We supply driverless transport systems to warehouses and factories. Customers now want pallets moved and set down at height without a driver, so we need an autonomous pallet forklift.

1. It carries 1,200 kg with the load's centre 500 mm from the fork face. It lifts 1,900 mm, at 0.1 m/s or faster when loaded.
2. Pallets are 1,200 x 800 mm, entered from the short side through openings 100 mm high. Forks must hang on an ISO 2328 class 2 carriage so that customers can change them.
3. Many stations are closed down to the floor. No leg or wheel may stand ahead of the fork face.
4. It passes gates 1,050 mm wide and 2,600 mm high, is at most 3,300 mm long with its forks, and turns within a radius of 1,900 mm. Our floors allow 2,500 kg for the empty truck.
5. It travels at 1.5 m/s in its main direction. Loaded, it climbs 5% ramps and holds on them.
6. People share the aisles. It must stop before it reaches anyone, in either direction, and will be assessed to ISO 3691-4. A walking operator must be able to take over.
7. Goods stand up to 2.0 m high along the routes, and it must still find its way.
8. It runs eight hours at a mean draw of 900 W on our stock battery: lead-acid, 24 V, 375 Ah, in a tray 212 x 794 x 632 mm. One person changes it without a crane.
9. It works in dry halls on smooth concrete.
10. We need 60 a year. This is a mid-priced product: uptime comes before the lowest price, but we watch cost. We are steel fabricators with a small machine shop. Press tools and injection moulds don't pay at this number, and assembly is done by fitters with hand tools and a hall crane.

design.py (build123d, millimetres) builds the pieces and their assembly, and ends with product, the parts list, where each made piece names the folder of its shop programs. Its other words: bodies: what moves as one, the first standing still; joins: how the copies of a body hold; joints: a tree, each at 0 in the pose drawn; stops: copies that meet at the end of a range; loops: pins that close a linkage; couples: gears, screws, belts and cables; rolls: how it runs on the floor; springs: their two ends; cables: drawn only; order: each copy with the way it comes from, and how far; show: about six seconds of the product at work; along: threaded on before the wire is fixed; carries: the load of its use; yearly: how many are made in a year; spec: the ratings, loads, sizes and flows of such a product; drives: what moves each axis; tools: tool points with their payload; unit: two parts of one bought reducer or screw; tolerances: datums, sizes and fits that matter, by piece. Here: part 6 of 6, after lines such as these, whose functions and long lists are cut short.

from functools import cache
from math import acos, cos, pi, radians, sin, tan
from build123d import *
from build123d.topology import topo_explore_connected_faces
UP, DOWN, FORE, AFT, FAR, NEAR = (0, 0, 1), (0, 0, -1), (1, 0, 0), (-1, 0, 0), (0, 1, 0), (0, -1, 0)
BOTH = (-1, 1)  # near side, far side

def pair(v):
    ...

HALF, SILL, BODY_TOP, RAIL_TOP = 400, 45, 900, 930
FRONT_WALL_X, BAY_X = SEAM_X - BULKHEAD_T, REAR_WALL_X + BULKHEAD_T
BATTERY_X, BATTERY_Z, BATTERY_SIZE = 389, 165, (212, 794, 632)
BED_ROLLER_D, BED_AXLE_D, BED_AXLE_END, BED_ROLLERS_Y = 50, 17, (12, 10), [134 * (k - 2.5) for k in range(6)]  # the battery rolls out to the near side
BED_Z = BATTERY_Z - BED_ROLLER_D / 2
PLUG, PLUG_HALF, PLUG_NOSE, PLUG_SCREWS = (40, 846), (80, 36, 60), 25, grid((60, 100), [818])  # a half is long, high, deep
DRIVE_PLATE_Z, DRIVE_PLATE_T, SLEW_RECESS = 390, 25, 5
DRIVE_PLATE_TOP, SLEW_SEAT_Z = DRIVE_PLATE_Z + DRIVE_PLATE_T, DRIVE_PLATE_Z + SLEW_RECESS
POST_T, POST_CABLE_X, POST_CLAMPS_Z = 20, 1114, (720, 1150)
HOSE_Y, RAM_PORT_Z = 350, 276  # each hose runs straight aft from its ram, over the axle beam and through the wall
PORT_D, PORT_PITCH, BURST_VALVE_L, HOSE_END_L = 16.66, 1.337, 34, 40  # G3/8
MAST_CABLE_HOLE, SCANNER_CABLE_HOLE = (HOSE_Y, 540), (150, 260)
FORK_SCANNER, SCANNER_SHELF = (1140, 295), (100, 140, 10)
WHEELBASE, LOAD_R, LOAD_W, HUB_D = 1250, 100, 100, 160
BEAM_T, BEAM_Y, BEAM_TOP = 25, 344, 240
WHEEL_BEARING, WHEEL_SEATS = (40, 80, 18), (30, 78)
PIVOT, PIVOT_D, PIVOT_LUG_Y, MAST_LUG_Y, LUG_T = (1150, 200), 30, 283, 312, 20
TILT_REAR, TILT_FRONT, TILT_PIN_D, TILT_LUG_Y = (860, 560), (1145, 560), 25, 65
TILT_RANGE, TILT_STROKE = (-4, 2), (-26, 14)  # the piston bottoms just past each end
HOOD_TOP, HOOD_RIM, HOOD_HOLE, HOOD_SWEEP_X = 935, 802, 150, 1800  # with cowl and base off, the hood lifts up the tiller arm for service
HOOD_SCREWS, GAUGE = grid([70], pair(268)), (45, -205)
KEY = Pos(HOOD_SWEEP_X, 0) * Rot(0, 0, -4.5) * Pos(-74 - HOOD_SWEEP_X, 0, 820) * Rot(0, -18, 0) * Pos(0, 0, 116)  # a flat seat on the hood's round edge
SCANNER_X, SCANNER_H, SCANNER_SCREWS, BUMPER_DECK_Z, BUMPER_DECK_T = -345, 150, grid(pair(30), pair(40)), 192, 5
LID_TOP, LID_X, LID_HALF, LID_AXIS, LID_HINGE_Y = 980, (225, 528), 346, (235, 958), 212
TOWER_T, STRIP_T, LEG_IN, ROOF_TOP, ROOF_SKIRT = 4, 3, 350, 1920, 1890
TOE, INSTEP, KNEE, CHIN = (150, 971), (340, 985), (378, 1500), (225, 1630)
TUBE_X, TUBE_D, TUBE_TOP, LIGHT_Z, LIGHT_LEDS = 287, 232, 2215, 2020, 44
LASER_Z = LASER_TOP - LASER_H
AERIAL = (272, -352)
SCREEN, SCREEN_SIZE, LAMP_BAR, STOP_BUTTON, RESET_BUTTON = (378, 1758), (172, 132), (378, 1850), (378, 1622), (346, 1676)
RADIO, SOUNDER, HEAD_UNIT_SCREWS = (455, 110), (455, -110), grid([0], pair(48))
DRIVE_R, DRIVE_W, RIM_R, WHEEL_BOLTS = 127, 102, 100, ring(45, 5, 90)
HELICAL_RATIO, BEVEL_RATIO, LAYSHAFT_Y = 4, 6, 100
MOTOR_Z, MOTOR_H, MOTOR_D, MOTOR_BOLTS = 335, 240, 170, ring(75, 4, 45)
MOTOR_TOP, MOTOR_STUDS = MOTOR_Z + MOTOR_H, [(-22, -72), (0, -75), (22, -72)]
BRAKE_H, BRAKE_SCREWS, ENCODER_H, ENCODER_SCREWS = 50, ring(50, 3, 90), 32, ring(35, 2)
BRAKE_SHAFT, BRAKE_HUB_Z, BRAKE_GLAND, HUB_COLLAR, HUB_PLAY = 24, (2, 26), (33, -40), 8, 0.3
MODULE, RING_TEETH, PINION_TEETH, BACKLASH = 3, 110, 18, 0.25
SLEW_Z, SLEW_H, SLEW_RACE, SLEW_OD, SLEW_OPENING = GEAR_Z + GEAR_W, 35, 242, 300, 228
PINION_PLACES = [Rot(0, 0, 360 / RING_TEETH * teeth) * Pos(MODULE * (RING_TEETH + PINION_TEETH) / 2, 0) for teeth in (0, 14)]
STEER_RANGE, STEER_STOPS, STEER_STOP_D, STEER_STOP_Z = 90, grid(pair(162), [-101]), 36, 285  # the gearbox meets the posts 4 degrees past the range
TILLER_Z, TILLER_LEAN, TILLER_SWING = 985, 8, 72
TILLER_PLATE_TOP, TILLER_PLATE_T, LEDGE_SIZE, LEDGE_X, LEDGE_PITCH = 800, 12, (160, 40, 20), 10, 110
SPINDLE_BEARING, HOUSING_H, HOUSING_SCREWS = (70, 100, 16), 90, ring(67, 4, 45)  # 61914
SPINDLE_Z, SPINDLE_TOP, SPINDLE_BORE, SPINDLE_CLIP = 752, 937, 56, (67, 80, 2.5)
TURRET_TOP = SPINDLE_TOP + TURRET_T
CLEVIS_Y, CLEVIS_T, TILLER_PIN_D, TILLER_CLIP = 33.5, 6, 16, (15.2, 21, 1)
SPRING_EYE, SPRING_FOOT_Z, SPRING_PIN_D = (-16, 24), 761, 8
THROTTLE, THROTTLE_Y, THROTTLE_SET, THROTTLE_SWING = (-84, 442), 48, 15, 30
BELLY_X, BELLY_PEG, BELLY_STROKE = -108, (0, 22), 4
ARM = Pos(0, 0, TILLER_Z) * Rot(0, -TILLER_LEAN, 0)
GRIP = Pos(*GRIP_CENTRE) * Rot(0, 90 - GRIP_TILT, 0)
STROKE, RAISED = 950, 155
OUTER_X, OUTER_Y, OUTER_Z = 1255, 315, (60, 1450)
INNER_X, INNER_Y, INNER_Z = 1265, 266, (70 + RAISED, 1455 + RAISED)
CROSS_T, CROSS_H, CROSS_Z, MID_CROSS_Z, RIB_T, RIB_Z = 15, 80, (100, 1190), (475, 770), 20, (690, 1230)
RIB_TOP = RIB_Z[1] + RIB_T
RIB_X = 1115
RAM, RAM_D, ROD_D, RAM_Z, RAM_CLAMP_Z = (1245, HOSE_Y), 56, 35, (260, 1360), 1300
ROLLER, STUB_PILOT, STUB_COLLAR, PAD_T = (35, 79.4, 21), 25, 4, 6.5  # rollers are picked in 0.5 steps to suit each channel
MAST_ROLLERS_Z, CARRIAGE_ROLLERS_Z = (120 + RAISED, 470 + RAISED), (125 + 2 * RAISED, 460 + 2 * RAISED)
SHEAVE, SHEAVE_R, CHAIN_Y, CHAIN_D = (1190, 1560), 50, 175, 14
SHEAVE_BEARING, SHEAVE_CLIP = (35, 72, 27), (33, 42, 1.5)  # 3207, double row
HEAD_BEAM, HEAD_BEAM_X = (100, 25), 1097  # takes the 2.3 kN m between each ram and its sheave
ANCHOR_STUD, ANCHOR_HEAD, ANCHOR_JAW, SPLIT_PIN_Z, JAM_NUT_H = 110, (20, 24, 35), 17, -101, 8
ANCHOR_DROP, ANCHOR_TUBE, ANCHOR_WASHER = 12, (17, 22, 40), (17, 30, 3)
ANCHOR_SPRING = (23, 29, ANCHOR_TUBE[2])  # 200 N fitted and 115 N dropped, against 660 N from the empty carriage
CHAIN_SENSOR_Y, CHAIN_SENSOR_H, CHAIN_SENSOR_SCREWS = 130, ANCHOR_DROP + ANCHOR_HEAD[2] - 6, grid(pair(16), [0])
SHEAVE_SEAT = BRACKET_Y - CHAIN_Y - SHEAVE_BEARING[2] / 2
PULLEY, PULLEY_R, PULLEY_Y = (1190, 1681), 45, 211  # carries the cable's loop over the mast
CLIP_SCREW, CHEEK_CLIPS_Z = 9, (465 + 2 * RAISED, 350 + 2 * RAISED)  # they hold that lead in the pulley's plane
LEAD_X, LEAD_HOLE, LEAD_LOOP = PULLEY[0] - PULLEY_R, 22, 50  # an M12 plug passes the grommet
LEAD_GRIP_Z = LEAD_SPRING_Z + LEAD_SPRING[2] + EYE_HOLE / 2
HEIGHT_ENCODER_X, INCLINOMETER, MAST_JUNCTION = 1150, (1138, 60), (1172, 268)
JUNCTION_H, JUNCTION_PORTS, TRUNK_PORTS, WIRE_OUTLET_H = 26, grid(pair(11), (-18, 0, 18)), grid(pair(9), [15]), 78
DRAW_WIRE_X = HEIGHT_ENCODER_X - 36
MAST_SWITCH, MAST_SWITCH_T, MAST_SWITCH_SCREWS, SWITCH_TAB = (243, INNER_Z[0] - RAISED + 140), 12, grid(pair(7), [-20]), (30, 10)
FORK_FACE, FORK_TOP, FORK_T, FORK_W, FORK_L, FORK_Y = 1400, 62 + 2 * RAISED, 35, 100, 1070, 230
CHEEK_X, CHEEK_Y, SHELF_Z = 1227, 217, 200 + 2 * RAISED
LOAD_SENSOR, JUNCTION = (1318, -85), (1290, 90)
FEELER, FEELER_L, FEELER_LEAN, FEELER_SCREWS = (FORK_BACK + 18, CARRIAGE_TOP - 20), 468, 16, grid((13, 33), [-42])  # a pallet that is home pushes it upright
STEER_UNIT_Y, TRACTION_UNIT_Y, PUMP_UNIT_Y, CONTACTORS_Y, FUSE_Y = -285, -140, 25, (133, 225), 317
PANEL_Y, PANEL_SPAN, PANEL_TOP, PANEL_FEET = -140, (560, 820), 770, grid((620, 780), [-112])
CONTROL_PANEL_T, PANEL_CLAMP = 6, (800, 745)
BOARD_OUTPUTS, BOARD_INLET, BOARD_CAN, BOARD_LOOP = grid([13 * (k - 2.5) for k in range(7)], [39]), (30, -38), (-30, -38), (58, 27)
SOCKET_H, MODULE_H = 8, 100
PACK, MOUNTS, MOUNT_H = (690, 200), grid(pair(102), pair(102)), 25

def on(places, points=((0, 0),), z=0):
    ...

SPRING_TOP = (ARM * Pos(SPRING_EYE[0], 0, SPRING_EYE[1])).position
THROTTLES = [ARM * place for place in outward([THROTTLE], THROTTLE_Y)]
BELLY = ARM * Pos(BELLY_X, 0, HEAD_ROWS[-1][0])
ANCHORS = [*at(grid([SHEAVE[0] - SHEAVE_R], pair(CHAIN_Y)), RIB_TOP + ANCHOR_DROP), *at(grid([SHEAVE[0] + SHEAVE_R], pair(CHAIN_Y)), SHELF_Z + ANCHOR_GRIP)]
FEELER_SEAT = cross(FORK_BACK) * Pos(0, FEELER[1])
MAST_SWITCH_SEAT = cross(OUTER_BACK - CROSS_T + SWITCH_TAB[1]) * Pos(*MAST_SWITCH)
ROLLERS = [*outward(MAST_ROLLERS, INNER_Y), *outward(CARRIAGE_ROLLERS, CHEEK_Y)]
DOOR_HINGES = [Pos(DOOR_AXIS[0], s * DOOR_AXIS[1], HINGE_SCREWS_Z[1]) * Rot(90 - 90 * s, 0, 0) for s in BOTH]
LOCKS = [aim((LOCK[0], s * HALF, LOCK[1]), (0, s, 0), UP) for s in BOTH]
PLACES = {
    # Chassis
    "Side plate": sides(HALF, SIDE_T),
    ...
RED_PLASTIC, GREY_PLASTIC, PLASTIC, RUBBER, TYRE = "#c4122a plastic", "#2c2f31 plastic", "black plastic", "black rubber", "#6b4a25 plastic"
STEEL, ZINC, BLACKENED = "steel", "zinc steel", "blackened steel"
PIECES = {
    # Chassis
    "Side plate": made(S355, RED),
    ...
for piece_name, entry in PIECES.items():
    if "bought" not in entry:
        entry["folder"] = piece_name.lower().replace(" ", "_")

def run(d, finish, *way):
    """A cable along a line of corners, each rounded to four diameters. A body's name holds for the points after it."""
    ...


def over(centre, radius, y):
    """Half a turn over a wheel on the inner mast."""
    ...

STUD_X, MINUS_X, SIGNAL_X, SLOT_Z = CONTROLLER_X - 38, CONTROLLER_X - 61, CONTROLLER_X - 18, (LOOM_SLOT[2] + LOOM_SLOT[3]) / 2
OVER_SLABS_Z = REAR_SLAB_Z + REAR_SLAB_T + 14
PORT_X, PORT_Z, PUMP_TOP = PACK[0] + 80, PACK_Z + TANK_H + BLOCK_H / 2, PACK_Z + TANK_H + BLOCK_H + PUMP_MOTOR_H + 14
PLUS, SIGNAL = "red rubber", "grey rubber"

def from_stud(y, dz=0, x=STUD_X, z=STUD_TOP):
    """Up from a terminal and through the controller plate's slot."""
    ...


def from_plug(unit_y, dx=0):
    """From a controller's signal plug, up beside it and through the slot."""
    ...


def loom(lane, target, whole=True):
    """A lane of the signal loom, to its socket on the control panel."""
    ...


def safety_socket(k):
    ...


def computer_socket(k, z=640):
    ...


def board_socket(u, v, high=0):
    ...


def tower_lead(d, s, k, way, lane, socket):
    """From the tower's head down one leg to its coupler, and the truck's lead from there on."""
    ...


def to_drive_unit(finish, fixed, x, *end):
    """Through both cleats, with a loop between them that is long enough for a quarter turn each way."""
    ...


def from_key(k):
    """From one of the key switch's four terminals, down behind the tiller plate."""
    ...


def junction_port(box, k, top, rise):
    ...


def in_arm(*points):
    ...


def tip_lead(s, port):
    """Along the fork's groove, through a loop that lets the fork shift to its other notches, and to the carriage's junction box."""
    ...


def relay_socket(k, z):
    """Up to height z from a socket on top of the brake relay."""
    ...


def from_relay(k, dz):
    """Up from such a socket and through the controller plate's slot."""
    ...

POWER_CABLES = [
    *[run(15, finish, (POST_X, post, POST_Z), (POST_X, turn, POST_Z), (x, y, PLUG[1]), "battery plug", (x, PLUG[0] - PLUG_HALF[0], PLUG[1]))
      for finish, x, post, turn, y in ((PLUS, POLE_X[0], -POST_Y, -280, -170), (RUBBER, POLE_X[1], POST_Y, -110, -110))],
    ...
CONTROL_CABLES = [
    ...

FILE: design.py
    run(5, SIGNAL, *from_key(3), (-96, -120, 760), *loom(18, safety_socket(11))),
    run(6, SIGNAL, *[(x, y, BUMPER_DECK_Z - 35) for x, y in ((SCANNER_X, 66), (SCANNER_X, 115), (-188, 115))], (-188, 115, OVER_SLABS_Z), (-215, -338, OVER_SLABS_Z), (-215, -338, 640), (-215, -315, 670),
        *from_stud(-315, 0, -215)[1:], *loom(3, safety_socket(2))),
    run(6, SIGNAL, (FORK_SCANNER[0], 66, SCANNER_CABLE_HOLE[1]), (FORK_SCANNER[0], *SCANNER_CABLE_HOLE), (880, *SCANNER_CABLE_HOLE), (880, -232, SCANNER_CABLE_HOLE[1]), (880, -232, 700),
        (740, -232, 700), *safety_socket(14)),
    *[run(5, SIGNAL, *way, (x, -100, 680), (x, 137, 560), *[(PINION_PLACES[1] * Pos(u, 0, z)).position for z in (545, DRIVE_PLATE_TOP + 70 + SOCKET_H)])
      for u, x, way in ((-12, 240, [*from_plug(STEER_UNIT_Y, 5), (90, -170, 690)]), (12, 248, [*loom(19, safety_socket(9))[:0:-1], (140, -160, 700)]))],
    run(5, SIGNAL, *from_plug(STEER_UNIT_Y, -5), (-120, 0, 783), (-50 - SOCKET_H, 0, 783)),
    run(5, SIGNAL, *from_plug(TRACTION_UNIT_Y, 5)[:4], *relay_socket(0, SLOT_Z - 10)[::-1]),
    run(5, SIGNAL, *from_relay(1, 14), *loom(20, safety_socket(13))),
    to_drive_unit(SIGNAL, [*from_relay(2, -12), (BRAKE_GLAND[0], -205, 700)], BRAKE_GLAND[0], (*BRAKE_GLAND, MOTOR_TOP + BRAKE_H + 32), (*BRAKE_GLAND, MOTOR_TOP + BRAKE_H + SOCKET_H)),
    *[to_drive_unit(SIGNAL, [*fixed, (x, -195, 705)], x, (x, -32 - SOCKET_H, MOTOR_TOP + BRAKE_H + 18))
      for fixed, x in ((from_plug(TRACTION_UNIT_Y, -5), -11), ([*loom(4, safety_socket(3))[:0:-1], (70, -195, 705)], 11))],
    run(5, SIGNAL, (*GAUGE, HOOD_TOP - 40), (*GAUGE, 750), *loom(5, computer_socket(1))[1:]),
    run(5, SIGNAL, "tiller", (ARM * GRIP * Pos(0, 0, -7)).position, (ARM * GRIP * Pos(0, 0, -42)).position, *in_arm((-45, 0, 360), (-11, 0, 338), (-11, 0, 280), (12, 10, 80), (14, 10, 40)),
        "turret", (14, 10, TURRET_TOP), (12, 12, 860), (12, 12, 730), "chassis", (85, -40, 700), (75, -120, 695), (40, -175, 735), *loom(6, computer_socket(2))),
    run(4, SIGNAL, "tiller", *in_arm((BELLY_X, 0, 470), (-104, 0, 445), (-45, -7, 360), (-11, -7, 338), (-11, -7, 280), (12, 1, 80), (14, 1, 40)),
        "turret", (14, 1, TURRET_TOP), (16, 0, 860), (16, 0, 722), "chassis", (88, -48, 692), (80, -126, 688), (46, -180, 728), *loom(17, safety_socket(10))),
    run(4, SIGNAL, "turret", (48, CLEVIS_Y - CLEVIS_T - 10, 957), (48, -10, 957), (15, -10, 957), (12, -12, 860), (12, -12, 738),
        "chassis", (92, -45, 708), (83, -120, 703), (48, -175, 742), *loom(7, safety_socket(4))),
    *[run(2, SIGNAL, "tiller", *in_arm((THROTTLE[0], s * 28, THROTTLE[1]), (THROTTLE[0], s * 10, THROTTLE[1])), *[(ARM * GRIP * Pos(0, s * 4, z)).position for z in (-28, -7)]) for s in BOTH],
]
TRAY_TOP = KNEE[1] + STRIP_T
TOWER_CABLES = [
    *[cable for k, ((x, z), y, socket) in enumerate((
        (SCREEN, -348, computer_socket(3)), (LAMP_BAR, -380, board_socket(*BOARD_OUTPUTS[0])), (STOP_BUTTON, -352, safety_socket(5)), (RESET_BUTTON, -352, safety_socket(6))))
      for cable in tower_lead(5, -1, k, [(x, y, z), (x, -310, z)], 8 + k, socket)],
    *tower_lead(5, -1, 4, [(*SOUNDER, TRAY_TOP + 40), (*SOUNDER, 1590)], 12, board_socket(*BOARD_OUTPUTS[1])),
    *tower_lead(6, 1, 0, [(TUBE_X, 0, LASER_Z - 18), (TUBE_X, 0, 1800)], 13, computer_socket(4)),
    *tower_lead(5, 1, 1, [(TUBE_X, TUBE_D / 2, LIGHT_Z), (TUBE_X, 15, LIGHT_Z), (TUBE_X, 15, 1810)], 14, board_socket(*BOARD_OUTPUTS[2])),
    *tower_lead(5, 1, 2, [(RADIO[0], RADIO[1] + 58 + SOCKET_H, TRAY_TOP + 19), (RADIO[0], 220, TRAY_TOP + 19)], 15, computer_socket(5)),
    *tower_lead(5, 1, 3, [(STOP_BUTTON[0], 352, STOP_BUTTON[1]), (STOP_BUTTON[0], 290, STOP_BUTTON[1])], 16, safety_socket(7)),
    run(5, RUBBER, (*AERIAL, ROOF_TOP - 14), (*AERIAL, 1860), (RADIO[0] - 28, RADIO[1], 1640), (RADIO[0] - 28, RADIO[1], TRAY_TOP + 36 + SOCKET_H)),
]
SHELF_TOP, TRUNK_Z, CLIPPED_X = SHELF_Z + LUG_T, RIB_TOP + TRUNK_PORTS[0][1], CHEEK_X - 3
MAST_CABLES = [
    *[run(6, RUBBER, *socket[::-1], (socket[0][0], socket[0][1], 810), *[(PANEL_CLAMP[0] + dy, PANEL_Y + CONTROL_PANEL_T + 3, z) for z in (810, 705 + dy)],
          (840, HOSE_Y + dy, 705 + dy), *[(x, HOSE_Y + dy, MAST_CABLE_HOLE[1]) for x in (980, POST_CABLE_X + dy)], *[(POST_CABLE_X + dy, HALF - POST_T - 3, z) for z in (640, TRUNK_Z + 12 + dy)],
          "mast", (1100, MAST_JUNCTION[1] + 3 * dy, TRUNK_Z), (MAST_JUNCTION[0] - 22 - SOCKET_H, MAST_JUNCTION[1] + 3 * dy, TRUNK_Z))
      for dy, socket in ((-3, computer_socket(6)), (3, safety_socket(8)))],
    run(5, RUBBER, "mast", *junction_port(MAST_JUNCTION, 4, RIB_TOP, 36), (1172, 225, 1320), (HEIGHT_ENCODER_X + 14, 85, RIB_TOP + 50), (HEIGHT_ENCODER_X + 14, 34 + SOCKET_H, RIB_TOP + 50)),
    run(5, RUBBER, "mast", *junction_port(MAST_JUNCTION, 2, RIB_TOP, 24), (1098, 240, 1308), (1104, 90, 1308), (1104, 90, 1200), (*INCLINOMETER, 900), (*INCLINOMETER, RIB_Z[0] + RIB_T + 18)),
    *[run(4, RUBBER, "mast", *junction_port(MAST_JUNCTION, port, RIB_TOP, rise), *way, (SHEAVE[0] - SHEAVE_R, s * 85, RIB_TOP + CHAIN_SENSOR_H), (SHEAVE[0] - SHEAVE_R, s * (CHAIN_SENSOR_Y - 10), RIB_TOP + CHAIN_SENSOR_H))
      for s, port, rise, way in ((-1, 1, 36, [(1161, 100, 1330), (1140, -45, 1330)]), (1, 3, 20, [(1183, 85, RIB_TOP + CHAIN_SENSOR_H)]))],
    {"d": 6, "finish": RUBBER, "through": [
        *run(6, RUBBER, "mast", *junction_port(MAST_JUNCTION, 0, RIB_TOP, 22), *[(RIB_X - 3, PULLEY_Y, RIB_TOP + z) for z in (56, -80)],
             *[(LEAD_X - dx, PULLEY_Y, LEAD_GRIP_Z - LEAD_LOOP) for dx in (LEAD_LOOP, 0)], (LEAD_X, PULLEY_Y, RIB_TOP + 10))["through"],
        *over(PULLEY, PULLEY_R, PULLEY_Y),
        *run(6, RUBBER, "carriage", (CLIPPED_X, PULLEY_Y, CHEEK_CLIPS_Z[0] + 12), (CLIPPED_X, PULLEY_Y, 615), (CLIPPED_X, 130, 615), *junction_port(JUNCTION, 2, SHELF_TOP, 45)[::-1])["through"]]},
    run(5, RUBBER, "carriage", *junction_port(JUNCTION, 0, SHELF_TOP, 25), (LOAD_SENSOR[0], -30, SHELF_TOP + 20), (LOAD_SENSOR[0], LOAD_SENSOR[1] + 14, SHELF_TOP + 20)),
    run(5, RUBBER, "carriage", *junction_port(JUNCTION, 3, SHELF_TOP, 120), *[(FEELER_SEAT * Pos(23, v, 14)).position for v in (-95, -50 - SOCKET_H)]),
    *[tip_lead(s, port) for s, port in zip(BOTH, (4, 5))],
    run(5, SIGNAL, "mast", *[(MAST_SWITCH_SEAT * Pos(0, v, MAST_SWITCH_T / 2)).position for v in (10 + SOCKET_H, 55)],
        "chassis", *[(x, SCANNER_CABLE_HOLE[0], SCANNER_CABLE_HOLE[1] + 8) for x in (1150, 872)], (872, -240, SCANNER_CABLE_HOLE[1] + 8), (872, -240, 700), (700, -240, 700), *safety_socket(12)),
    run(1, STEEL, "mast", (DRAW_WIRE_X, 0, RIB_TOP + WIRE_OUTLET_H), "inner mast", (DRAW_WIRE_X, 0, INNER_Z[1] - HEAD_BEAM[0] - 12)),  # draw wire
]
HOSES = [
    *[run(12, RUBBER, (PORT_X, PACK[1] + dy, PORT_Z), (850, PACK[1] + dy, PORT_Z), *way, (980, s * HOSE_Y, RAM_PORT_Z),
          "mast", (RAM[0] - RAM_D / 2 - BURST_VALVE_L - HOSE_END_L, s * HOSE_Y, RAM_PORT_Z))
      for s, dy, way in ((-1, 15, [(850, PACK[1] + 15, 330), (850, -HOSE_Y, 330)]), (1, 45, [(850, HOSE_Y, RAM_PORT_Z)]))],
    *[run(10, RUBBER, (PORT_X, PACK[1] + dy, PORT_Z), (x, PACK[1] + dy, PORT_Z), (x, PACK[1] + dy, 680), (x, 0, 680), (x, 0, TILT_REAR[1] + 66)) for dy, x in ((-45, 915), (-15, 945))],
]
# Two leaf chains LL 1044, which break at 44 kN and carry 6.6 kN each; they are drawn as cords
CHAIN_ENDS = [place.position for place in on(ANCHORS, z=ANCHOR_JAW)]
CHAINS = [{"d": CHAIN_D, "finish": BLACKENED, "through": [[body, fixed, UP], *over(SHEAVE, SHEAVE_R, fixed.Y), ["carriage", hung, DOWN]]}
          for body, fixed, hung in zip(("near anchor", "far anchor"), CHAIN_ENDS, CHAIN_ENDS[2:])]
CABLES = CHAINS + POWER_CABLES + CONTROL_CABLES + TOWER_CABLES + MAST_CABLES + HOSES

# ---------------------------------------------------------------- bodies, joins and joints


def every(*names):
    """All copies of the pieces named; a copy's own name stands for itself."""
    return [copy for name in names for copy in ([f"{name}-{k + 1}" for k in range(len(PLACES[name]))] if name in PLACES else [name])]


def some(name, first, last):
    return every(name)[first - 1:last]


def each(a, b, how="weld"):
    return [[one, other, how] for one in every(a) for other in every(b)]


def paired(a, b, how="weld"):
    """The copies of a, shared out in order among those of b."""
    ones, others = (every(x) if isinstance(x, str) else x for x in (a, b))
    return [[one, others[k * len(others) // len(ones)], how] for k, one in enumerate(ones)]


def hinge(name, parent, child, point, axis, **more):
    return {"name": name, "type": "hinge", "on": parent, "moves": child, "at": point, "axis": axis, **more}


def slide(name, parent, child, point, axis, span, **more):
    return {"name": name, "type": "slide", "on": parent, "moves": child, "at": point, "axis": axis, "range": span, **more}


FLANKS = list(zip(("near", "far"), (1, 2), BOTH))
INNER_CHANNELS, CHEEKS = every("Near inner channel", "Far inner channel"), every("Near cheek", "Far cheek")
OUTER_MAST = every("Outer channel", "Mast cross bar", "Mast cross plate", "Lower rib", "Tilt rib", "Anchor rib", "Mast lug", "Tilt lug", "Ram foot", "Ram collar", "Switch tab")
ROLLER_PARTS = ("Roller stub", "Roller inner ring", "Pad shim", "Thrust pad", "Thrust pad screw")
ANCHOR_PARTS = ("Chain anchor", "Anchor nut", "Anchor jam nut", "Anchor split pin")
BODIES = {
    "chassis": every("Bulkhead"),
    "drive unit": every("Gearbox housing", "Wheel shaft bearing", "Layshaft bearing", "Wheel shaft seal", "Ring gear", "Slewing inner ring", "Ring gear screw", "Motor stator",
                        "Motor bearing", "Motor stud", "Motor nut", "Traction brake", "Brake screw", "Traction encoder", "Encoder screw", "Lead cleat-2", *some("Lead cleat screw", 3, 4)),
    "drive wheel": every("Wheel shaft", "Drive rim", "Drive tyre", "Wheel bolt"),
    "layshaft": every("Layshaft"),
    "traction rotor": every("Motor rotor", "Input pinion", "Brake disc", "Encoder hub", "Hub set screw-1"),
    "steering pinion": every("Steering motor shaft", "Steering pinion-1", "Pinion circlip-1"),
    "encoder pinion": every("Steering encoder shaft", "Steering pinion-2", "Pinion circlip-2"),
    **{f"{flank} load wheel": [f"Load wheel hub-{k}", f"Load tyre-{k}", *some("Wheel bearing outer", 2 * k - 1, 2 * k)] for flank, k, s in FLANKS},
    "mast": every(*OUTER_MAST, "Pivot bush", "Ram barrel", "Ram foot screw", "Burst valve", "Hose end", "Tilt pin-2", "Tilt circlip-2", "Mast guard", "Guard spacer", "Guard screw",
                  "Height encoder", "Height encoder screw", "Inclinometer", "Inclinometer screw", "Junction box-2", "Mast junction screw", "Chain sensor", "Chain sensor screw",
                  "Cable clip-1", "Cable clip screw-1", "Lead grommet", "Spring eye", "Lead spring", "Lead grip", "Mast switch", "Mast switch screw", "Anchor spring"),
    **{f"{flank} anchor": [f"{name}-{k}" for name in (*ANCHOR_PARTS, "Anchor tube", "Anchor washer")] for flank, k, s in FLANKS},
    "tilt barrel": every("Tilt barrel"),
    "tilt rod": every("Tilt rod"),
    "inner mast": every(*INNER_CHANNELS, "Top tie", "Head beam", "Chain keeper", "Bottom tie", "Sheave bracket", "Sheave stub", "Sheave bearing inner", "Sheave circlip", "Pulley bracket", "Cable keeper", "Pulley axle", "Ram rod",
                        "Ram head bolt", "Wire end", "Carriage stop", "Carriage stop screw", *[copy for name in ROLLER_PARTS for copy in some(name, 1, 4)]),
    "carriage": every("Carriage cheek", "Carriage shelf", "Carriage bar", "Fork", "Fork latch", "Backrest upright", "Backrest rail", "Backrest screw", "Load sensor",
                      "Junction box-1", "Shelf screw", "Feeler switch", "Feeler screw", *some("Cable clip", 2, 3), *some("Cable clip screw", 2, 3),
                      "Fork tip sensor", "Tip sensor screw", "Anchor lock nut", *[copy for name in ANCHOR_PARTS for copy in some(name, 3, 4)],
                      *[copy for name in ROLLER_PARTS for copy in some(name, 5, 8)]),
    **{f"roller {k}": [f"Mast roller-{k}"] for k in range(1, 9)},
    **{f"{flank} sheave": [f"Chain sheave-{k}", f"Sheave bearing outer-{k}", f"Sheave ring-{k}"] for flank, k, s in FLANKS},
    "cable pulley": every("Cable pulley"),
    "feeler": every("Feeler rod"),
    "turret": every("Tiller spindle", "Spindle bearing inner", "Spindle circlip", "Swivel ring", "Swivel screw", "Turret plate", "Turret screw", "Clevis lug", "Tiller stop", "Tiller switch", "Tiller switch screw",
                    "Tiller pin", "Tiller circlip", "Gas spring", "Spring foot pin", "Foot pin circlip", "Tiller sensor hub", "Hub set screw-2", "Tiller cowl", "Tiller base", "Cowl screw"),
    "tiller": every("Tiller arm", "Knuckle plate", "Tiller bush", "Spring pin", "Tiller head", "Head screw", "Tiller handle", "Handle screw", "Throttle", "Keypad", "Belly switch"),
    **{f"{flank} throttle": [f"Throttle wing-{k}"] for flank, k, s in FLANKS},
    "belly button": every("Belly button"),
    "key": every("Key"),
    **{f"bed roller {k + 1}": [copy] for k, copy in enumerate(every("Bed roller"))},
    "battery plug": every("Battery plug"),
    "battery lid": every("Battery lid", "Lid plate", "Lid screw", "Lid handle", "Lid handle screw", "Lid hinge leaf"),
    **{f"{flank} door": [*[f"{name}-{k}" for name in ("Door", "Door hinge door leaf", "Door pull", "Lock housing", "Lock nut")], *some("Door leaf screw", 3 * k - 2, 3 * k),
                         *some("Door leaf nut", 3 * k - 2, 3 * k)] for flank, k, s in FLANKS},
    **{f"{flank} lock": [f"{name}-{k}" for name in ("Lock core", "Lock cam", "Lock cam washer", "Lock cam screw")] for flank, k, s in FLANKS},
}

# All welds are MAG fillet or plug welds, stitched on the tower's sheet
JOINS = [
    *each("Side plate", "Bulkhead"), *each("Battery floor", "Bulkhead"), *each("Nose plate", "Bulkhead-1"), *each("Drive plate", "Nose plate"), *each("Drive plate", "Bulkhead-1"),
    *paired("Ballast shelf", "Nose plate"), *each("Ballast shelf", "Bulkhead-1"), *paired("Top rail", "Side plate"), *each("Top rail", "Bulkhead"),
    *each("Frame plate", "Bulkhead-2"), *each("Floor plate", "Frame plate"), *each("Floor plate", "Bulkhead-2"), *each("Floor plate", "Cross wall"), *each("Cross wall", "Frame plate"),
    *each("Wall cap", "Cross wall"), *each("Axle beam", "Cross wall"), *each("Pivot lug", "Cross wall"), *each("Tilt anchor", "Cross wall"), *each("Cable post", "Frame plate-2"),
    *paired("Cover post", "Nose plate"), *paired("Ledge", "Nose plate"), *each("Steering stop", "Drive plate"), *each("Battery cleat", "Bulkhead-2"),
    *each("Battery guide", "Battery floor"), *each("Battery guide", "Side plate"), *each("Battery end stop", "Side plate-2"), *each("Scanner shelf", "Cross wall"),
    *paired(every("Near wheel guard", "Far wheel guard"), "Frame plate"),
    *each("Mast cross bar", "Outer channel"), *each("Mast cross plate", "Outer channel"), *each("Lower rib", "Mast cross plate"), *each("Anchor rib", "Outer channel"),
    *each("Anchor rib", "Mast cross bar-2"), *paired("Mast lug", "Outer channel"), *each("Tilt lug", "Mast cross plate"), *each("Tilt lug", "Tilt rib"), *each("Tilt rib", "Mast cross plate"),
    *paired("Ram foot", "Outer channel"), *paired("Ram collar", "Outer channel"), *each("Switch tab", "Mast cross bar-1"),
    *each("Head beam", "Top tie"), *each("Head beam", "Sheave bracket"), *each("Chain keeper", "Top tie"),
    *paired(INNER_CHANNELS, "Top tie"), *paired(INNER_CHANNELS, "Bottom tie"), *paired("Sheave bracket", INNER_CHANNELS), *each("Sheave bracket", "Top tie"),
    *paired("Sheave stub", "Sheave bracket"), *each("Pulley bracket", "Top tie"), *each("Cable keeper", "Top tie"), *paired("Roller stub", every(*INNER_CHANNELS, "Carriage cheek")),
    *each("Carriage shelf", "Carriage cheek"), *each("Carriage bar", "Carriage cheek"), *each("Backrest rail", "Backrest upright"),
    *paired(CHEEKS, "Tower foot"), *paired("Inner cheek", "Tower foot"), *paired("Leg front", CHEEKS), *paired("Leg front", "Inner cheek"), *paired("Leg back", CHEEKS),
    *paired("Leg back", "Inner cheek"), *paired(CHEEKS, "Head tray"), *each("Inner cheek", "Head tray"), *paired(CHEEKS, "Roof"), *each("Head tray", "Roof"),
    *each("Roof lip", "Roof"), *each("Laser tube", "Roof"), *each("Bumper sole", "Bumper band"), *each("Bumper deck", "Bumper band"),
    *each("Bumper rib", "Bumper sole"), *each("Bumper rib", "Bumper deck"),
    *each("Clevis lug", "Turret plate"), *each("Tiller stop", "Clevis lug"), *each("Swivel stop", "Tiller plate"), *each("Knuckle plate", "Tiller arm"),
    *paired("Load tyre", "Load wheel hub", "glue"),
    *paired("Wheel bearing outer", "Load wheel hub", "press"), *each("Brake disc", "Motor rotor", "press"), *each("Bed roller axle", "Battery guide", "rests"),
    *paired("Sheave bearing outer", "Chain sheave", "press"), *paired("Sheave bearing inner", "Sheave stub", "press"), *paired("Roller inner ring", "Roller stub", "press"),
    *each("Spindle bearing outer", "Tiller housing", "press"), *each("Spindle bearing inner", "Tiller spindle", "press"), *each("Input pinion", "Motor rotor", "press"),
    *paired("Pivot bush", "Mast lug", "press"), *paired("Tiller bush", "Knuckle plate", "press"),
    *each("Spring pin", "Knuckle plate", "press"), *paired("Tower dowel", "Top rail", "press"),
    *each("Throttle", "Tiller head", "snap"), *each("Belly switch", "Tiller head", "snap"), *each("Shell insert", "Head shell", "press"),
    *each("Nose clinch nut", "Nose cover", "press"), *each("Top clinch nut", "Cabinet top", "press"), *each("Slope clinch nut", "Slope cover", "press"),
    *each("Keypad", "Tiller head", "glue"), *each("Light ring", "Laser tube", "glue"), *each("Slot grommet", "Controller plate", "glue"),
    *paired("Grommet", "Bulkhead", "snap"), *each("Wall grommet", "Cross wall", "snap"), *each("Tray grommet", "Head tray", "snap"), *paired("Leg grommet", "Tower foot", "snap"),
    *paired("Door pull", "Door", "snap"),
    *each("Lead grommet", "Anchor rib", "snap"), *each("Lead spring", "Spring eye", "linked"), *each("Lead spring", "Lead grip", "linked"),
    # Their own spring clips hold these three; the clips aren't drawn
    *each("Battery gauge", "Hood", "clamp"), *each("Safety controller", "DIN rail", "clamp"), *each("Converter", "DIN rail", "clamp"),
]

LIFT_RANGE = (-RAISED, STROKE - RAISED)  # of the inner mast in the outer, and again of the carriage in the inner: 1,900 at the forks
JOINTS = [
    hinge("steering", "chassis", "drive unit", (0, 0, SLEW_Z + 20), UP, range=pair(STEER_RANGE)),
    hinge("traction", "drive unit", "drive wheel", (0, 0, DRIVE_R), FAR),
    hinge("layshaft", "drive unit", "layshaft", (0, LAYSHAFT_Y, 245), UP),
    hinge("traction rotor", "drive unit", "traction rotor", (0, 0, MOTOR_Z + MOTOR_H / 2), UP),
    *[hinge(name, "chassis", name, (place * Pos(0, 0, DRIVE_PLATE_Z)).position, UP) for name, place in zip(("steering pinion", "encoder pinion"), PINION_PLACES)],
    *[hinge(f"{flank} load wheel", "chassis", f"{flank} load wheel", (WHEELBASE, s * (BEAM_Y + LOAD_W / 2), LOAD_R), FAR) for flank, k, s in FLANKS],
    hinge("tilt", "chassis", "mast", (PIVOT[0], 0, PIVOT[1]), FAR, range=TILT_RANGE),
    hinge("tilt barrel", "chassis", "tilt barrel", (TILT_REAR[0], 0, TILT_REAR[1]), FAR, range=(-1, 1)),
    slide("tilt rod", "tilt barrel", "tilt rod", (TILT_REAR[0] + 170, 0, TILT_REAR[1]), FORE, TILT_STROKE),
    slide("lift", "mast", "inner mast", (OUTER_X, 0, MAST_ROLLERS_Z[1]), UP, LIFT_RANGE),
    slide("carriage", "inner mast", "carriage", (INNER_X, 0, CARRIAGE_ROLLERS_Z[1]), UP, LIFT_RANGE),
    *[slide(f"{flank} anchor", "mast", f"{flank} anchor", (SHEAVE[0] - SHEAVE_R, s * CHAIN_Y, RIB_TOP - RIB_T / 2), UP, (-ANCHOR_DROP, 0), holds_by="load") for flank, k, s in FLANKS],
    *[hinge(f"roller {k + 1}", "inner mast" if k < 4 else "carriage", f"roller {k + 1}", (place * Pos(0, 0, 15)).position, FAR) for k, place in enumerate(ROLLERS)],
    *[hinge(f"{flank} sheave", "inner mast", f"{flank} sheave", (SHEAVE[0], s * CHAIN_Y, SHEAVE[1]), FAR) for flank, k, s in FLANKS],
    hinge("cable pulley", "inner mast", "cable pulley", (PULLEY[0], PULLEY_Y, PULLEY[1]), FAR),
    hinge("tiller swivel", "chassis", "turret", (0, 0, TILLER_PLATE_TOP + HOUSING_H / 2), UP, range=pair(STEER_RANGE), holds_by="hand"),
    # The hand holds the tiller down; let go, the gas spring parks it on its upper stop
    hinge("tiller", "turret", "tiller", (0, 0, TILLER_Z), NEAR, range=(0, TILLER_SWING), holds_by="hand"),
    *[hinge(f"bed roller {k + 1}", "chassis", f"bed roller {k + 1}", (BATTERY_X, y, BED_Z), FORE) for k, y in enumerate(BED_ROLLERS_Y)],
    slide("battery plug", "chassis", "battery plug", (FRONT_WALL_X - PLUG_HALF[2] / 2, *PLUG), NEAR, (0, PLUG_NOSE - 5), comes_out=True),
    # Controls, feeler, lid, doors and locks end their travel inside the bought units, whose stops and springs aren't drawn
    *[hinge(f"{flank} throttle", "tiller", f"{flank} throttle", THROTTLES[k - 1].position, FAR, range=pair(THROTTLE_SWING), holds_by="hand") for flank, k, s in FLANKS],
    slide("belly button", "tiller", "belly button", BELLY.position, -Plane(BELLY).z_dir, (0, BELLY_STROKE), holds_by="hand"),
    hinge("key", "chassis", "key", KEY.position, Plane(KEY).z_dir, range=(0, 90), holds_by=["Key switch-1", "Key-1"]),
    hinge("feeler", "carriage", "feeler", (FEELER[0], 0, FEELER[1]), FAR, range=(0, FEELER_LEAN), holds_by="load"),
    hinge("battery lid", "chassis", "battery lid", (LID_AXIS[0], 0, LID_AXIS[1]), NEAR, range=(0, 100), holds_by=["Lid hinge base-1", "Lid hinge leaf-1"]),
    *[hinge(f"{flank} door", "chassis", f"{flank} door", DOOR_HINGES[k - 1].position, (0, 0, s), range=(0, 170), after={f"{flank} lock": 90}) for flank, k, s in FLANKS],
    *[hinge(f"{flank} lock", f"{flank} door", f"{flank} lock", LOCKS[k - 1].position, NEAR, range=(0, 90), holds_by=[f"Lock housing-{k}", f"Lock core-{k}"]) for flank, k, s in FLANKS],
]

# ---------------------------------------------------------------- order of assembly


def put(way, travel, *names):
    return [{"put": every(*names), "from": way, "travel": travel}]


def start(*names):
    return [{"put": every(*names)}]


def threaded_in(path, *names):
    return [{"put": every(*names), "path": path}]


def singly(way, travel, *names):
    return [step for copy in every(*names) for step in put(way, travel, copy)]


def place_of(copy):
    name, number = copy.rsplit("-", 1)
    return PLACES[name][int(number) - 1]


def axial(travel, *names):
    """Each copy comes in along its own z axis; a negative travel from the other end."""
    ways = {}
    for copy in every(*names):
        way = Plane(place_of(copy)).z_dir * (1 if travel > 0 else -1)
        ways.setdefault((copy.rsplit("-", 1)[0], tuple(round(v, 6) + 0.0 for v in way)), []).append(copy)
    return [step for (name, way), same in ways.items() for step in put(way, abs(travel), *same)]


def units(travel, numbers, *names):
    """The parts of a bought unit go in together, along the first part's axis."""
    return [{**axial(travel, f"{names[0]}-{k}")[0], "put": [f"{name}-{k}" for name in names]} for k in numbers]


def flanks(travel, *names):
    return [step for name in names for k, way in ((1, NEAR), (2, FAR)) for step in put(way, travel, f"{name}-{k}")]


def group(name, *steps):
    return [{"group": name, "steps": sum(steps, [])}]


def rollers(first, last):
    return units(35, range(first, last + 1), "Roller inner ring", "Mast roller") + axial(30, *some("Pad shim", first, last), *some("Thrust pad", first, last), *some("Thrust pad screw", first, last))


def anchor_nuts(first, last):
    return axial(-40, *some("Anchor nut", first, last), *some("Anchor jam nut", first, last)) + axial(35, *some("Anchor split pin", first, last))


def mast_anchors():
    return axial(120, *some("Chain anchor", 1, 2)) + axial(-85, "Anchor tube", "Anchor spring", "Anchor washer") + anchor_nuts(1, 2)


def carriage_anchors():
    hung = [group(f"{flank} anchor", start(f"Chain anchor-{k + 2}"), put(DOWN, 80, f"Anchor lock nut-{k}")) + put(UP, 60, f"@{flank} anchor") for flank, k, s in FLANKS]
    return sum(hung, []) + anchor_nuts(3, 4)


# Each weldment is painted before anything is fitted to it, and cables, hoses and chains go in with their units; neither has a step
CHASSIS_ORDER = [
    start("Bulkhead-1"), put(FORE, 50, "Battery floor"), put(FORE, 50, "Battery guide"), put(FORE, 50, "Bulkhead-2"), put(AFT, 30, "Battery cleat"), put(AFT, 50, "Drive plate", "Ballast shelf"), put(DOWN, 50, "Steering stop"),
    flanks(50, "Nose plate"), put(UP, 150, "Ledge"), axial(50, "Cover post"), flanks(50, "Side plate"), put(FAR, 20, "Battery end stop"), put(UP, 50, "Top rail"), put(FORE, 50, "Floor plate"),
    put(FORE, 50, "Cross wall"), put(FORE, 50, "Pivot lug", "Scanner shelf"), put(FORE, 300, "Axle beam"), put(UP, 250, "Tilt anchor"), put(UP, 50, "Wall cap"), flanks(50, "Frame plate"), put(UP, 50, "Cable post"),
    put(NEAR, 120, "Near wheel guard"), put(FAR, 120, "Far wheel guard"),
]

RUNNING_GEAR_ORDER = [
    axial(15, "Wear shim", "Anti tip pad"), axial(30, "Pad screw"), singly(AFT, 460, *some("Ballast packer", 1, 2), "Tail ballast", *some("Ballast packer", 3, 4), "Rear ballast"),
    axial(400, "Ballast stud", *some("Ballast nut", 1, 4)), singly(AFT, 460, "Top ballast"), axial(300, "Top ballast stud", *some("Ballast nut", 5, 6)),
    axial(40, "Stub axle", "Axle screw"),
    *[group(f"{flank} load wheel", start(f"Load wheel hub-{k}"), axial(110, f"Load tyre-{k}"), units(-60, [2 * k - 1], "Wheel bearing inner", "Wheel bearing outer"),
            axial(70, f"Wheel spacer-{k}"), units(40, [2 * k], "Wheel bearing inner", "Wheel bearing outer")) + put((0, s, 0), 110, f"@{flank} load wheel") for flank, k, s in FLANKS],
    axial(30, "Axle cap", "Axle cap screw"),
    group("drive unit", start("Gearbox housing", "Wheel shaft", "Layshaft", "Wheel shaft bearing", "Layshaft bearing", "Wheel shaft seal"),
          put(NEAR, 200, "Drive rim", "Drive tyre"), axial(40, "Wheel bolt", "Ring gear"), put(UP, 40, "Slewing inner ring", "Slewing outer ring"), axial(80, "Ring gear screw"),
          # Pinion and brake hub are pressed on at the bench, each with the shaft's other end on the anvil, so that the motor's bearings take none of the force
          group("traction motor", start("Motor rotor", "Motor stator", "Motor bearing"), put(DOWN, 30, "Input pinion"), units(100, [1], "Traction brake", "Brake disc"), axial(80, "Brake screw")),
          put(UP, 130, "@traction motor"), axial(270, "Motor stud", "Motor nut"),
          units(50, [1], "Traction encoder", "Encoder hub"), axial(20, "Encoder screw", "Hub set screw-1")),
    axial(40, "Lead cleat-1", *some("Lead cleat screw", 1, 2)), put(DOWN, 700, "@drive unit"), axial(50, "Slewing screw"), axial(40, "Lead cleat-2", *some("Lead cleat screw", 3, 4)),
    group("steering motor", start("Steering motor", "Steering motor shaft"), put(DOWN, 60, "Steering pinion-1"), put(DOWN, 10, "Pinion circlip-1")), put(UP, 110, "@steering motor"),
    group("steering encoder", start("Steering encoder", "Steering encoder shaft"), put(DOWN, 60, "Steering pinion-2"), put(DOWN, 10, "Pinion circlip-2")), put(UP, 110, "@steering encoder"),
    axial(30, "Steering screw"),
]
MAST_ORDER = [
    [{"put": every("Tilt barrel", "Tilt rod"), "path": [(-180, 0, 0), (0, 0, 400)]}], axial(-150, "Tilt pin-1"), axial(15, "Tilt circlip-1"), put(FORE, 130, "Safety scanner-2"), axial(25, "Fork scanner screw"),
    group("mast", start("Mast cross plate"), put(FORE, 30, "Outer channel"), put(AFT, 30, "Mast cross bar", "Lower rib", "Tilt lug"), put(AFT, 30, "Tilt rib", "Anchor rib", "Mast lug"),
          flanks(30, "Ram foot", "Ram collar"), put(UP, 30, "Switch tab"), axial(35, "Pivot bush"), units(1100, (1, 2), "Ram barrel", "Ram rod"), axial(40, "Ram foot screw", "Burst valve", "Hose end"), mast_anchors(),
          axial(20, "Height encoder", "Height encoder screw", "Inclinometer", "Inclinometer screw", "Junction box-2", "Mast junction screw", "Chain sensor", "Chain sensor screw", "Cable clip-1", "Cable clip screw-1"),
          axial(30, "Lead grommet", "Spring eye", "Mast switch", "Mast switch screw"), [{"put": every("Lead spring"), "in_place": "opened"}, {"put": every("Lead grip"), "in_place": "threaded"}],
          group("inner mast", start("Top tie"), put(DOWN, 30, *INNER_CHANNELS), put(AFT, 30, "Bottom tie"), put(DOWN, 30, "Sheave bracket"), put(AFT, 40, "Head beam"), put(UP, 30, "Chain keeper"), put(UP, 30, "Pulley bracket"),
                put(UP, 70, "Cable keeper"), axial(30, "Sheave stub", *some("Roller stub", 1, 4)), rollers(1, 4),
                *[group(f"{flank} sheave", start(f"Chain sheave-{k}"), units(35, [k], "Sheave bearing inner", "Sheave bearing outer"), axial(15, f"Sheave ring-{k}")) + put((0, -s, 0), 45, f"@{flank} sheave") for flank, k, s in FLANKS],
                axial(15, "Sheave circlip"), threaded_in([(0, -45, 0), (0, 0, 120)], "Pulley axle", "Cable pulley"),
                group("carriage", start("Carriage shelf"), flanks(30, "Carriage cheek"), put(FORE, 30, "Carriage bar"), axial(30, *some("Roller stub", 5, 8)), rollers(5, 8), carriage_anchors(),
                      axial(35, "Load sensor", "Junction box-1", "Shelf screw")),
                put(DOWN, 650, "@carriage"), axial(45, "Carriage stop", "Carriage stop screw", *some("Cable clip", 2, 3), *some("Cable clip screw", 2, 3))),
          put(UP, 1300, "@inner mast"), axial(40, "Ram head bolt"), axial(-15, "Wire end"), put(AFT, 30, "Guard spacer"), [{"put": every("Mast guard"), "path": [(-1, 0, 0), (0, -700, 0)]}], axial(45, "Guard screw")),
    put(FORE, 300, "@mast"), put(DOWN, 180, *some("Pivot shim", 1, 2)), axial(-105, "Pivot pin"), axial(15, *some("Pivot shim", 3, 4), "Pivot circlip"), axial(-480, "Tilt pin-2"), axial(15, "Tilt circlip-2"),
    flanks(300, "Fork"), axial(-15, "Fork tip sensor"), axial(15, "Tip sensor screw"), units(40, [1], "Feeler switch", "Feeler rod"), axial(40, "Feeler screw"),
    axial(45, "Fork latch"), group("backrest", start("Backrest rail"), flanks(30, "Backrest upright")), put(UP, 450, "@backrest"), axial(30, "Backrest screw"),
]
SUPPLY_ORDER = [
    axial(30, "Grommet", "Wall grommet", "Rubber mount"), put(UP, 720, "Oil tank"), axial(700, "Mount nut", "Valve block", "Pump motor", "Power pack screw"),
    group("control panel", start("Control panel"), axial(20, "DIN rail", "Rail screw"), put(AFT, 160, "Safety controller"), put(FORE, 110, "Converter"),
          axial(20, "Computer", "Computer screw", "Board spacer", "Output board", "Board screw")),
    put(UP, 720, "@control panel"), axial(20, "Control panel screw", "Cable clamp", "Cable clamp screw"),
    *[threaded_in([(0, 0, 100), (0, -y, 0), (0, 0, 720)], f"Bed roller axle-{k + 1}", f"Bed roller-{k + 1}") for k, y in enumerate(BED_ROLLERS_Y)],
    units(50, [1], "Battery socket", "Battery plug"), axial(100, "Plug screw"),
    *[threaded_in([(60, 0, 0), (0, -s * 120, 0), (0, 0, 100)], *names) for flank, k, s in FLANKS for names in ([f"Tower coupler-{k}"], some("Coupler screw", 2 * k - 1, 2 * k))],
    put(NEAR, 820, "Battery tray", "Battery"), put(UP, 200, "Battery stop"), axial(60, "Battery stop screw"),
    *[put(AFT, 20, f"Lid hinge base-{k}", f"Lid hinge leaf-{k}") for k in (1, 2)], axial(25, "Lid hinge screw"),
]
# The gas spring is pinned on the bench at its free length, with the turret 4 off the spindle; the turret screws then draw it down
TILLER_ORDER = [
    group("tiller bearing", start("Tiller housing"), units(-25, [1], "Spindle bearing inner", "Spindle bearing outer"), units(25, [2], "Spindle bearing inner", "Spindle bearing outer"),
          group("spindle", start("Tiller spindle"), put(DOWN, 180, "Swivel ring"), axial(25, "Swivel screw")), put(UP, 150, "@spindle"), put(DOWN, 55, "Spindle circlip"),
          group("tiller plate", start("Tiller plate"), put(UP, 20, "Swivel stop")), put(DOWN, 190, "@tiller plate"), axial(45, "Housing screw"),
          units(45, [1], "Tiller sensor", "Tiller sensor hub"), axial(45, "Tiller sensor screw", "Hub set screw-2", "Hood post"),
          group("tiller", start("Turret plate"), put(UP, 30, "Clevis lug"), put(UP, 60, "Tiller stop"), put(FORE, 40, "Tiller switch"), axial(15, "Tiller switch screw"),
                group("tiller arm", start("Tiller arm"), flanks(20, "Knuckle plate"), axial(15, "Tiller bush"), put(AFT, 40, "Gas spring"), axial(60, "Spring pin")),
                [{"put": ["@tiller arm"], "path": [(-10, 0, 60), (0, 0, 240)]}], axial(-80, "Tiller pin"), axial(10, "Tiller circlip")),
          put(UP, 200, "@tiller"), axial(-80, "Spring foot pin"), axial(10, "Foot pin circlip"), axial(25, "Turret screw")),
    put(UP, 200, "@tiller bearing"), axial(30, "Tiller plate screw"), axial(15, *some("Hood washer", 3, 4)),
    group("hood", start("Hood"), units(45, [1], "Key switch", "Key"), axial(-40, "Key switch nut")), put(UP, 520, "@hood"), axial(45, "Hood sleeve", *some("Hood washer", 1, 2), "Hood screw"),
    group("tiller head", start("Tiller head"), units(30, (1, 2), "Throttle", "Throttle wing"), units(30, [1], "Belly switch", "Belly button"), axial(60, "Keypad", "Tiller handle", "Handle screw")),
    put(Plane(ARM).z_dir, 60, "@tiller head"), axial(30, "Head screw"),
    [{"put": every("Tiller cowl"), "path": [(0, 0, 100), (150, 0, 0)]}], *[threaded_in([(0, s * 75, 0), (0, 0, 60), (0, s * 200, 0)], f"Tiller base-{k}") for flank, k, s in FLANKS],
    axial(60, "Cowl screw", "Battery gauge"),
    group("controller plate", start("Controller plate"), put(AFT, 20, "Slot grommet"),
          axial(20, "Traction controller", "Pump controller", "Steering controller", "Contactor", "Main fuse", "Unit screw", "Control fuse", "Steering fuse", "Control fuse screw"),
          axial(20, "Brake relay", "Brake relay screw")),
    put(AFT, 50, "@controller plate"), axial(25, "Controller plate screw"),
]
COVER_ORDER = [
    flanks(20, "Side panel", "Tilt pin cover"), axial(20, "Side panel screw", "Pin cover screw"),
    *[group(f"{flank} door", start(f"Door-{k}"), put((0, s, 0), 20, f"Door hinge frame leaf-{k}", f"Door hinge door leaf-{k}"), axial(30, *some("Door leaf screw", 3 * k - 2, 3 * k), f"Door pull-{k}"),
            units(25, [k], "Lock housing", "Lock core"), axial(-20, f"Lock nut-{k}", *some("Door leaf nut", 3 * k - 2, 3 * k))) + put((0, s, 0), 40, f"@{flank} door") for flank, k, s in FLANKS],
    axial(15, "Frame leaf screw"), axial(-15, "Lock cam", "Lock cam washer"), axial(15, "Lock cam screw"),
    group("slope cover", start("Slope cover"), axial(10, "Slope clinch nut")), put(UP, 300, "@slope cover"), axial(15, "Slope screw"),
    group("bay lid", start("Bay lid"), put(DOWN, 60, "Bay lid stiffener"), axial(15, "Stiffener screw")), put(UP, 80, "@bay lid"), axial(15, "Bay lid screw"),
    axial(50, "Near corner cover", "Far corner cover", "Corner washer", "Corner screw"),
    group("bumper", start("Bumper band"), put(DOWN, 15, "Bumper sole"), put(FORE, 80, "Bumper rib"), put(UP, 60, "Bumper deck"), put(FORE, 300, "Safety scanner-1"), axial(20, "Scanner screw", "Scanner cap", "Scanner cap screw", "Band screw")),
    put(AFT, 300, "@bumper"), axial(30, "Bumper screw"),
    group("cabinet top", start("Cabinet top"), axial(10, "Top clinch nut")), put(AFT, 100, "@cabinet top"), axial(15, "Cabinet top screw"),
    group("nose cover", start("Nose cover"), axial(10, "Nose clinch nut")), [{"put": ["@nose cover"], "path": [(-1, 0, 0), (0, 0, 25), (-320, 0, 0)]}], axial(30, "Wing screw"),
    put(UP, 600, "Front panel"), axial(15, "Front panel screw"),
]
TOWER_ORDER = [
    group("tower", start("Head tray"), put(NEAR, 20, "Near cheek"), put(FAR, 20, "Far cheek"), put(FORE, 20, "Leg back"), put(AFT, 20, "Leg front"), put(DOWN, 20, "Inner cheek"),
          put(DOWN, 20, "Tower foot"), group("roof", start("Roof"), put(DOWN, 30, "Roof lip"), put(UP, 20, "Laser tube")), put(UP, 40, "@roof"),
          put(UP, 320, "Levelling rod"), put(UP, 320, *some("Levelling nut", 1, 3)), put(DOWN, 100, *some("Levelling nut", 10, 12)), put(UP, 210, *some("Levelling nut", 4, 6)), put(UP, 200, "Levelling spring"),
          group("laser", start("Levelling plate"), axial(25, "Navigation laser", "Laser screw")), put(UP, 180, "@laser"), put(UP, 240, *some("Levelling nut", 7, 9)), put(UP, 300, "Light ring"),
          axial(20, "Aerial"), threaded_in([(0, 0, -50), (-250, 0, 0)], "Aerial nut"),
          axial(60, "Console plate"), units(60, [1], "Touchscreen", "Screen glass"), axial(30, "Lamp bar", "Console screw", "Stop collar", "Emergency stop button", "Reset button"),
          *[threaded_in([(0, -s * 60, 0), (0, 0, 60), (-350, 0, 0)], f"Stop contact block-{k}") for flank, k, s in FLANKS],
          axial(-30, "Reset contact block"), [{"put": every("Radio", "Sounder"), "path": [(0, 0, 140), (-400, 0, 0)]}], axial(15, "Tray screw", "Tray grommet"),
          group("head shell", start("Head shell"), axial(15, "Shell insert")), [{"put": ["@head shell"], "path": [(-100, 0, 0)]}], axial(20, "Shell screw", "Roof hatch", "Hatch screw")),
    put(UP, 40, "Tower tie"), put(UP, 100, "@tower"), axial(50, "Tower dowel", "Tower bolt", "Leg grommet"),
    group("battery lid", start("Battery lid"), axial(20, "Lid handle", "Lid handle screw")), threaded_in([(0, 0, 60), (450, 0, 0)], "@battery lid"), axial(25, "Lid plate", "Lid screw"),
]


def seats(band, d, *heights):
    """Bearing seats are drawn at the middle of their fit, and held to this band about it."""
    return {"features": [{"at": (d / 2, 0, z), "size": band, "ra": 0.8} for z in heights]}


product = {
    "name": "Autonomous pallet forklift",
    "yearly": 60,
    "pieces": PIECES,
    "bodies": BODIES,
    "joins": JOINS,
    "joints": JOINTS,
    "loops": [{"between": ["tilt rod", "mast"], "at": (TILT_FRONT[0], 0, TILT_FRONT[1]), "axis": FAR}],
    "couples": [
        {"follows": "layshaft", "drive": "traction", "ratio": BEVEL_RATIO, "between": ["Layshaft-1", "Wheel shaft-1"], "unit": True},
        {"follows": "traction rotor", "drive": "layshaft", "ratio": -HELICAL_RATIO, "between": ["Input pinion-1", "Layshaft-1"], "unit": True},
        *[{"follows": name, "drive": "steering", "ratio": -RING_TEETH / PINION_TEETH, "between": [f"Steering pinion-{k}", "Ring gear-1"]} for k, name in ((1, "steering pinion"), (2, "encoder pinion"))],
        {"follows": "carriage", "drive": "lift", "ratio": 1, "cable": True},
        *[{"follows": f"roller {k + 1}", "drive": "lift" if k < 4 else "carriage", "between": [f"Mast roller-{k + 1}", every("Outer channel", *INNER_CHANNELS)[k // 2]], "friction": True} for k in range(8)],
    ],
    "stops": [
        *[{"joint": "lift", "at": end, "between": ["Ram rod-1", "Ram barrel-1"]} for end in LIFT_RANGE],
        *[{"joint": f"{flank} anchor", "at": end, "between": [f"{name}-{k}", "Anchor rib-1"]} for flank, k, s in FLANKS for name, end in (("Chain anchor", -ANCHOR_DROP), ("Anchor tube", 0))],
        *[{"joint": "tiller", "at": end, "between": ["Knuckle plate-1", f"Tiller stop-{k}"]} for k, end in ((1, 0), (2, TILLER_SWING))],
        *[{"joint": "tiller swivel", "at": -s * STEER_RANGE, "between": ["Swivel ring-1", f"Swivel stop-{k}"]} for flank, k, s in FLANKS],
    ],
    "springs": [
        {"copy": "Gas spring-1", "from": ["turret", (0, 0, SPRING_FOOT_Z)], "to": ["tiller", SPRING_TOP]},
        *[{"copy": f"Anchor spring-{k}", "from": ["mast", (seat * Pos(0, 0, ANCHOR_SPRING[2])).position], "to": [f"{flank} anchor", seat.position]}
          for (flank, k, s), seat in zip(FLANKS, PLACES["Anchor spring"])],
    ],
    "rolls": {"along": FORE, "wheels": [["traction", "Drive tyre-1"], ["near load wheel", "Load tyre-1"], ["far load wheel", "Load tyre-2"]], "driven_by": "traction"},
    "drives": [
        # 13 N m (31 at peak) through 24:1 at 95%, up to 2,200 rpm and at constant power beyond; the brake holds 576 N m at the wheel.
        # Laden, that wheel carries 7.6 kN. At a friction of 0.44, less the load that shifts off it, it grips with 2.8 kN; the rated 5% slope takes 2.2 kN to climb.
        # Forks first the safety controller holds the truck to 0.8 m/s and drops the brake's second stage only at rest: the first gives 2.65 kN and doesn't lock the wheel.
        # With 0.1 s of response it stops in 0.5 m on the level and 1.4 m down the slope, inside a field of 1.6 m past the tips.
        # Drive end first, from 1.66 m/s, it takes 1.3 m and 2.2 m, inside a field of 2.5 m
        {"joint": "traction", "by": ["Motor stator-1", "Motor rotor-1"], "rated": 295, "peak": 700, "speed": 750, "brake": True},
        # 1.2 N m at 2,400 rpm through 244:1 at 80%
        {"joint": "steering", "by": ["Steering motor-1", "Steering motor shaft-1"], "rated": 230, "peak": 460, "speed": 58},
        # Two 35 mm rams at 170 and 180 bar, less 3% for the seals; the forks rise at twice this speed.
        {"joint": "lift", "by": ["Ram barrel-1", "Ram rod-1"], "rated": 31700, "peak": 33500, "speed": 55, "brake": True},
        {"joint": "tilt", "by": ["Tilt barrel-1", "Tilt rod-1"], "rated": 12100, "peak": 14500, "speed": 1.5, "brake": True},
    ],
    "tools": [{"on": "Fork-1", "at": (FORK_FACE + 500, 0, FORK_TOP), "payload_kg": 1200}],
    "carries": [{"on": every("Fork"), "newtons": 11772}],
    "cables": CABLES,
    "order": sum(CHASSIS_ORDER + RUNNING_GEAR_ORDER + MAST_ORDER + SUPPLY_ORDER + TILLER_ORDER + COVER_ORDER + TOWER_ORDER, []),
    "show": [
        {"move": {"lift": -140}, "seconds": 0.8},
        {"move": {"traction": 360}, "seconds": 1.2},
        {"move": {"lift": 795, "tilt": -3}, "seconds": 2},
        {"move": {"lift": 0}, "seconds": 1.2},
        {"move": {"traction": 0}, "seconds": 1.2},
        {"move": {"steering": 90, "tiller swivel": 60, "tiller": 45}, "seconds": 1},
        {"move": {"steering": 0, "tiller swivel": 0, "tiller": 0, "tilt": 0}, "seconds": 0.8},
    ],
    "tolerances": {
        "Stub axle": seats("js6", WHEEL_BEARING[0], WHEEL_SEATS[0] + 9),
        "Load wheel hub": seats("JS6", WHEEL_BEARING[1], *[z + 9 for z in WHEEL_SEATS]),
        "Roller stub": seats("js6", ROLLER[0], STUB_COLLAR + 9),
        "Sheave stub": seats("js6", SHEAVE_BEARING[0], SHEAVE_SEAT + 9),
        "Chain sheave": seats("JS6", SHEAVE_BEARING[1], 0),
        "Tiller spindle": seats("js6", SPINDLE_BEARING[0], TILLER_PLATE_TOP - SPINDLE_Z + 9),
        "Tiller housing": seats("JS6", SPINDLE_BEARING[1], 9, HOUSING_H - 9),
    },
    # Tray and cells are one battery of 9 kWh, of which a shift uses 80%
    "spec": {"grams": 2000000, "volts": 24, "watts": 900, "run_hours": 8},
}
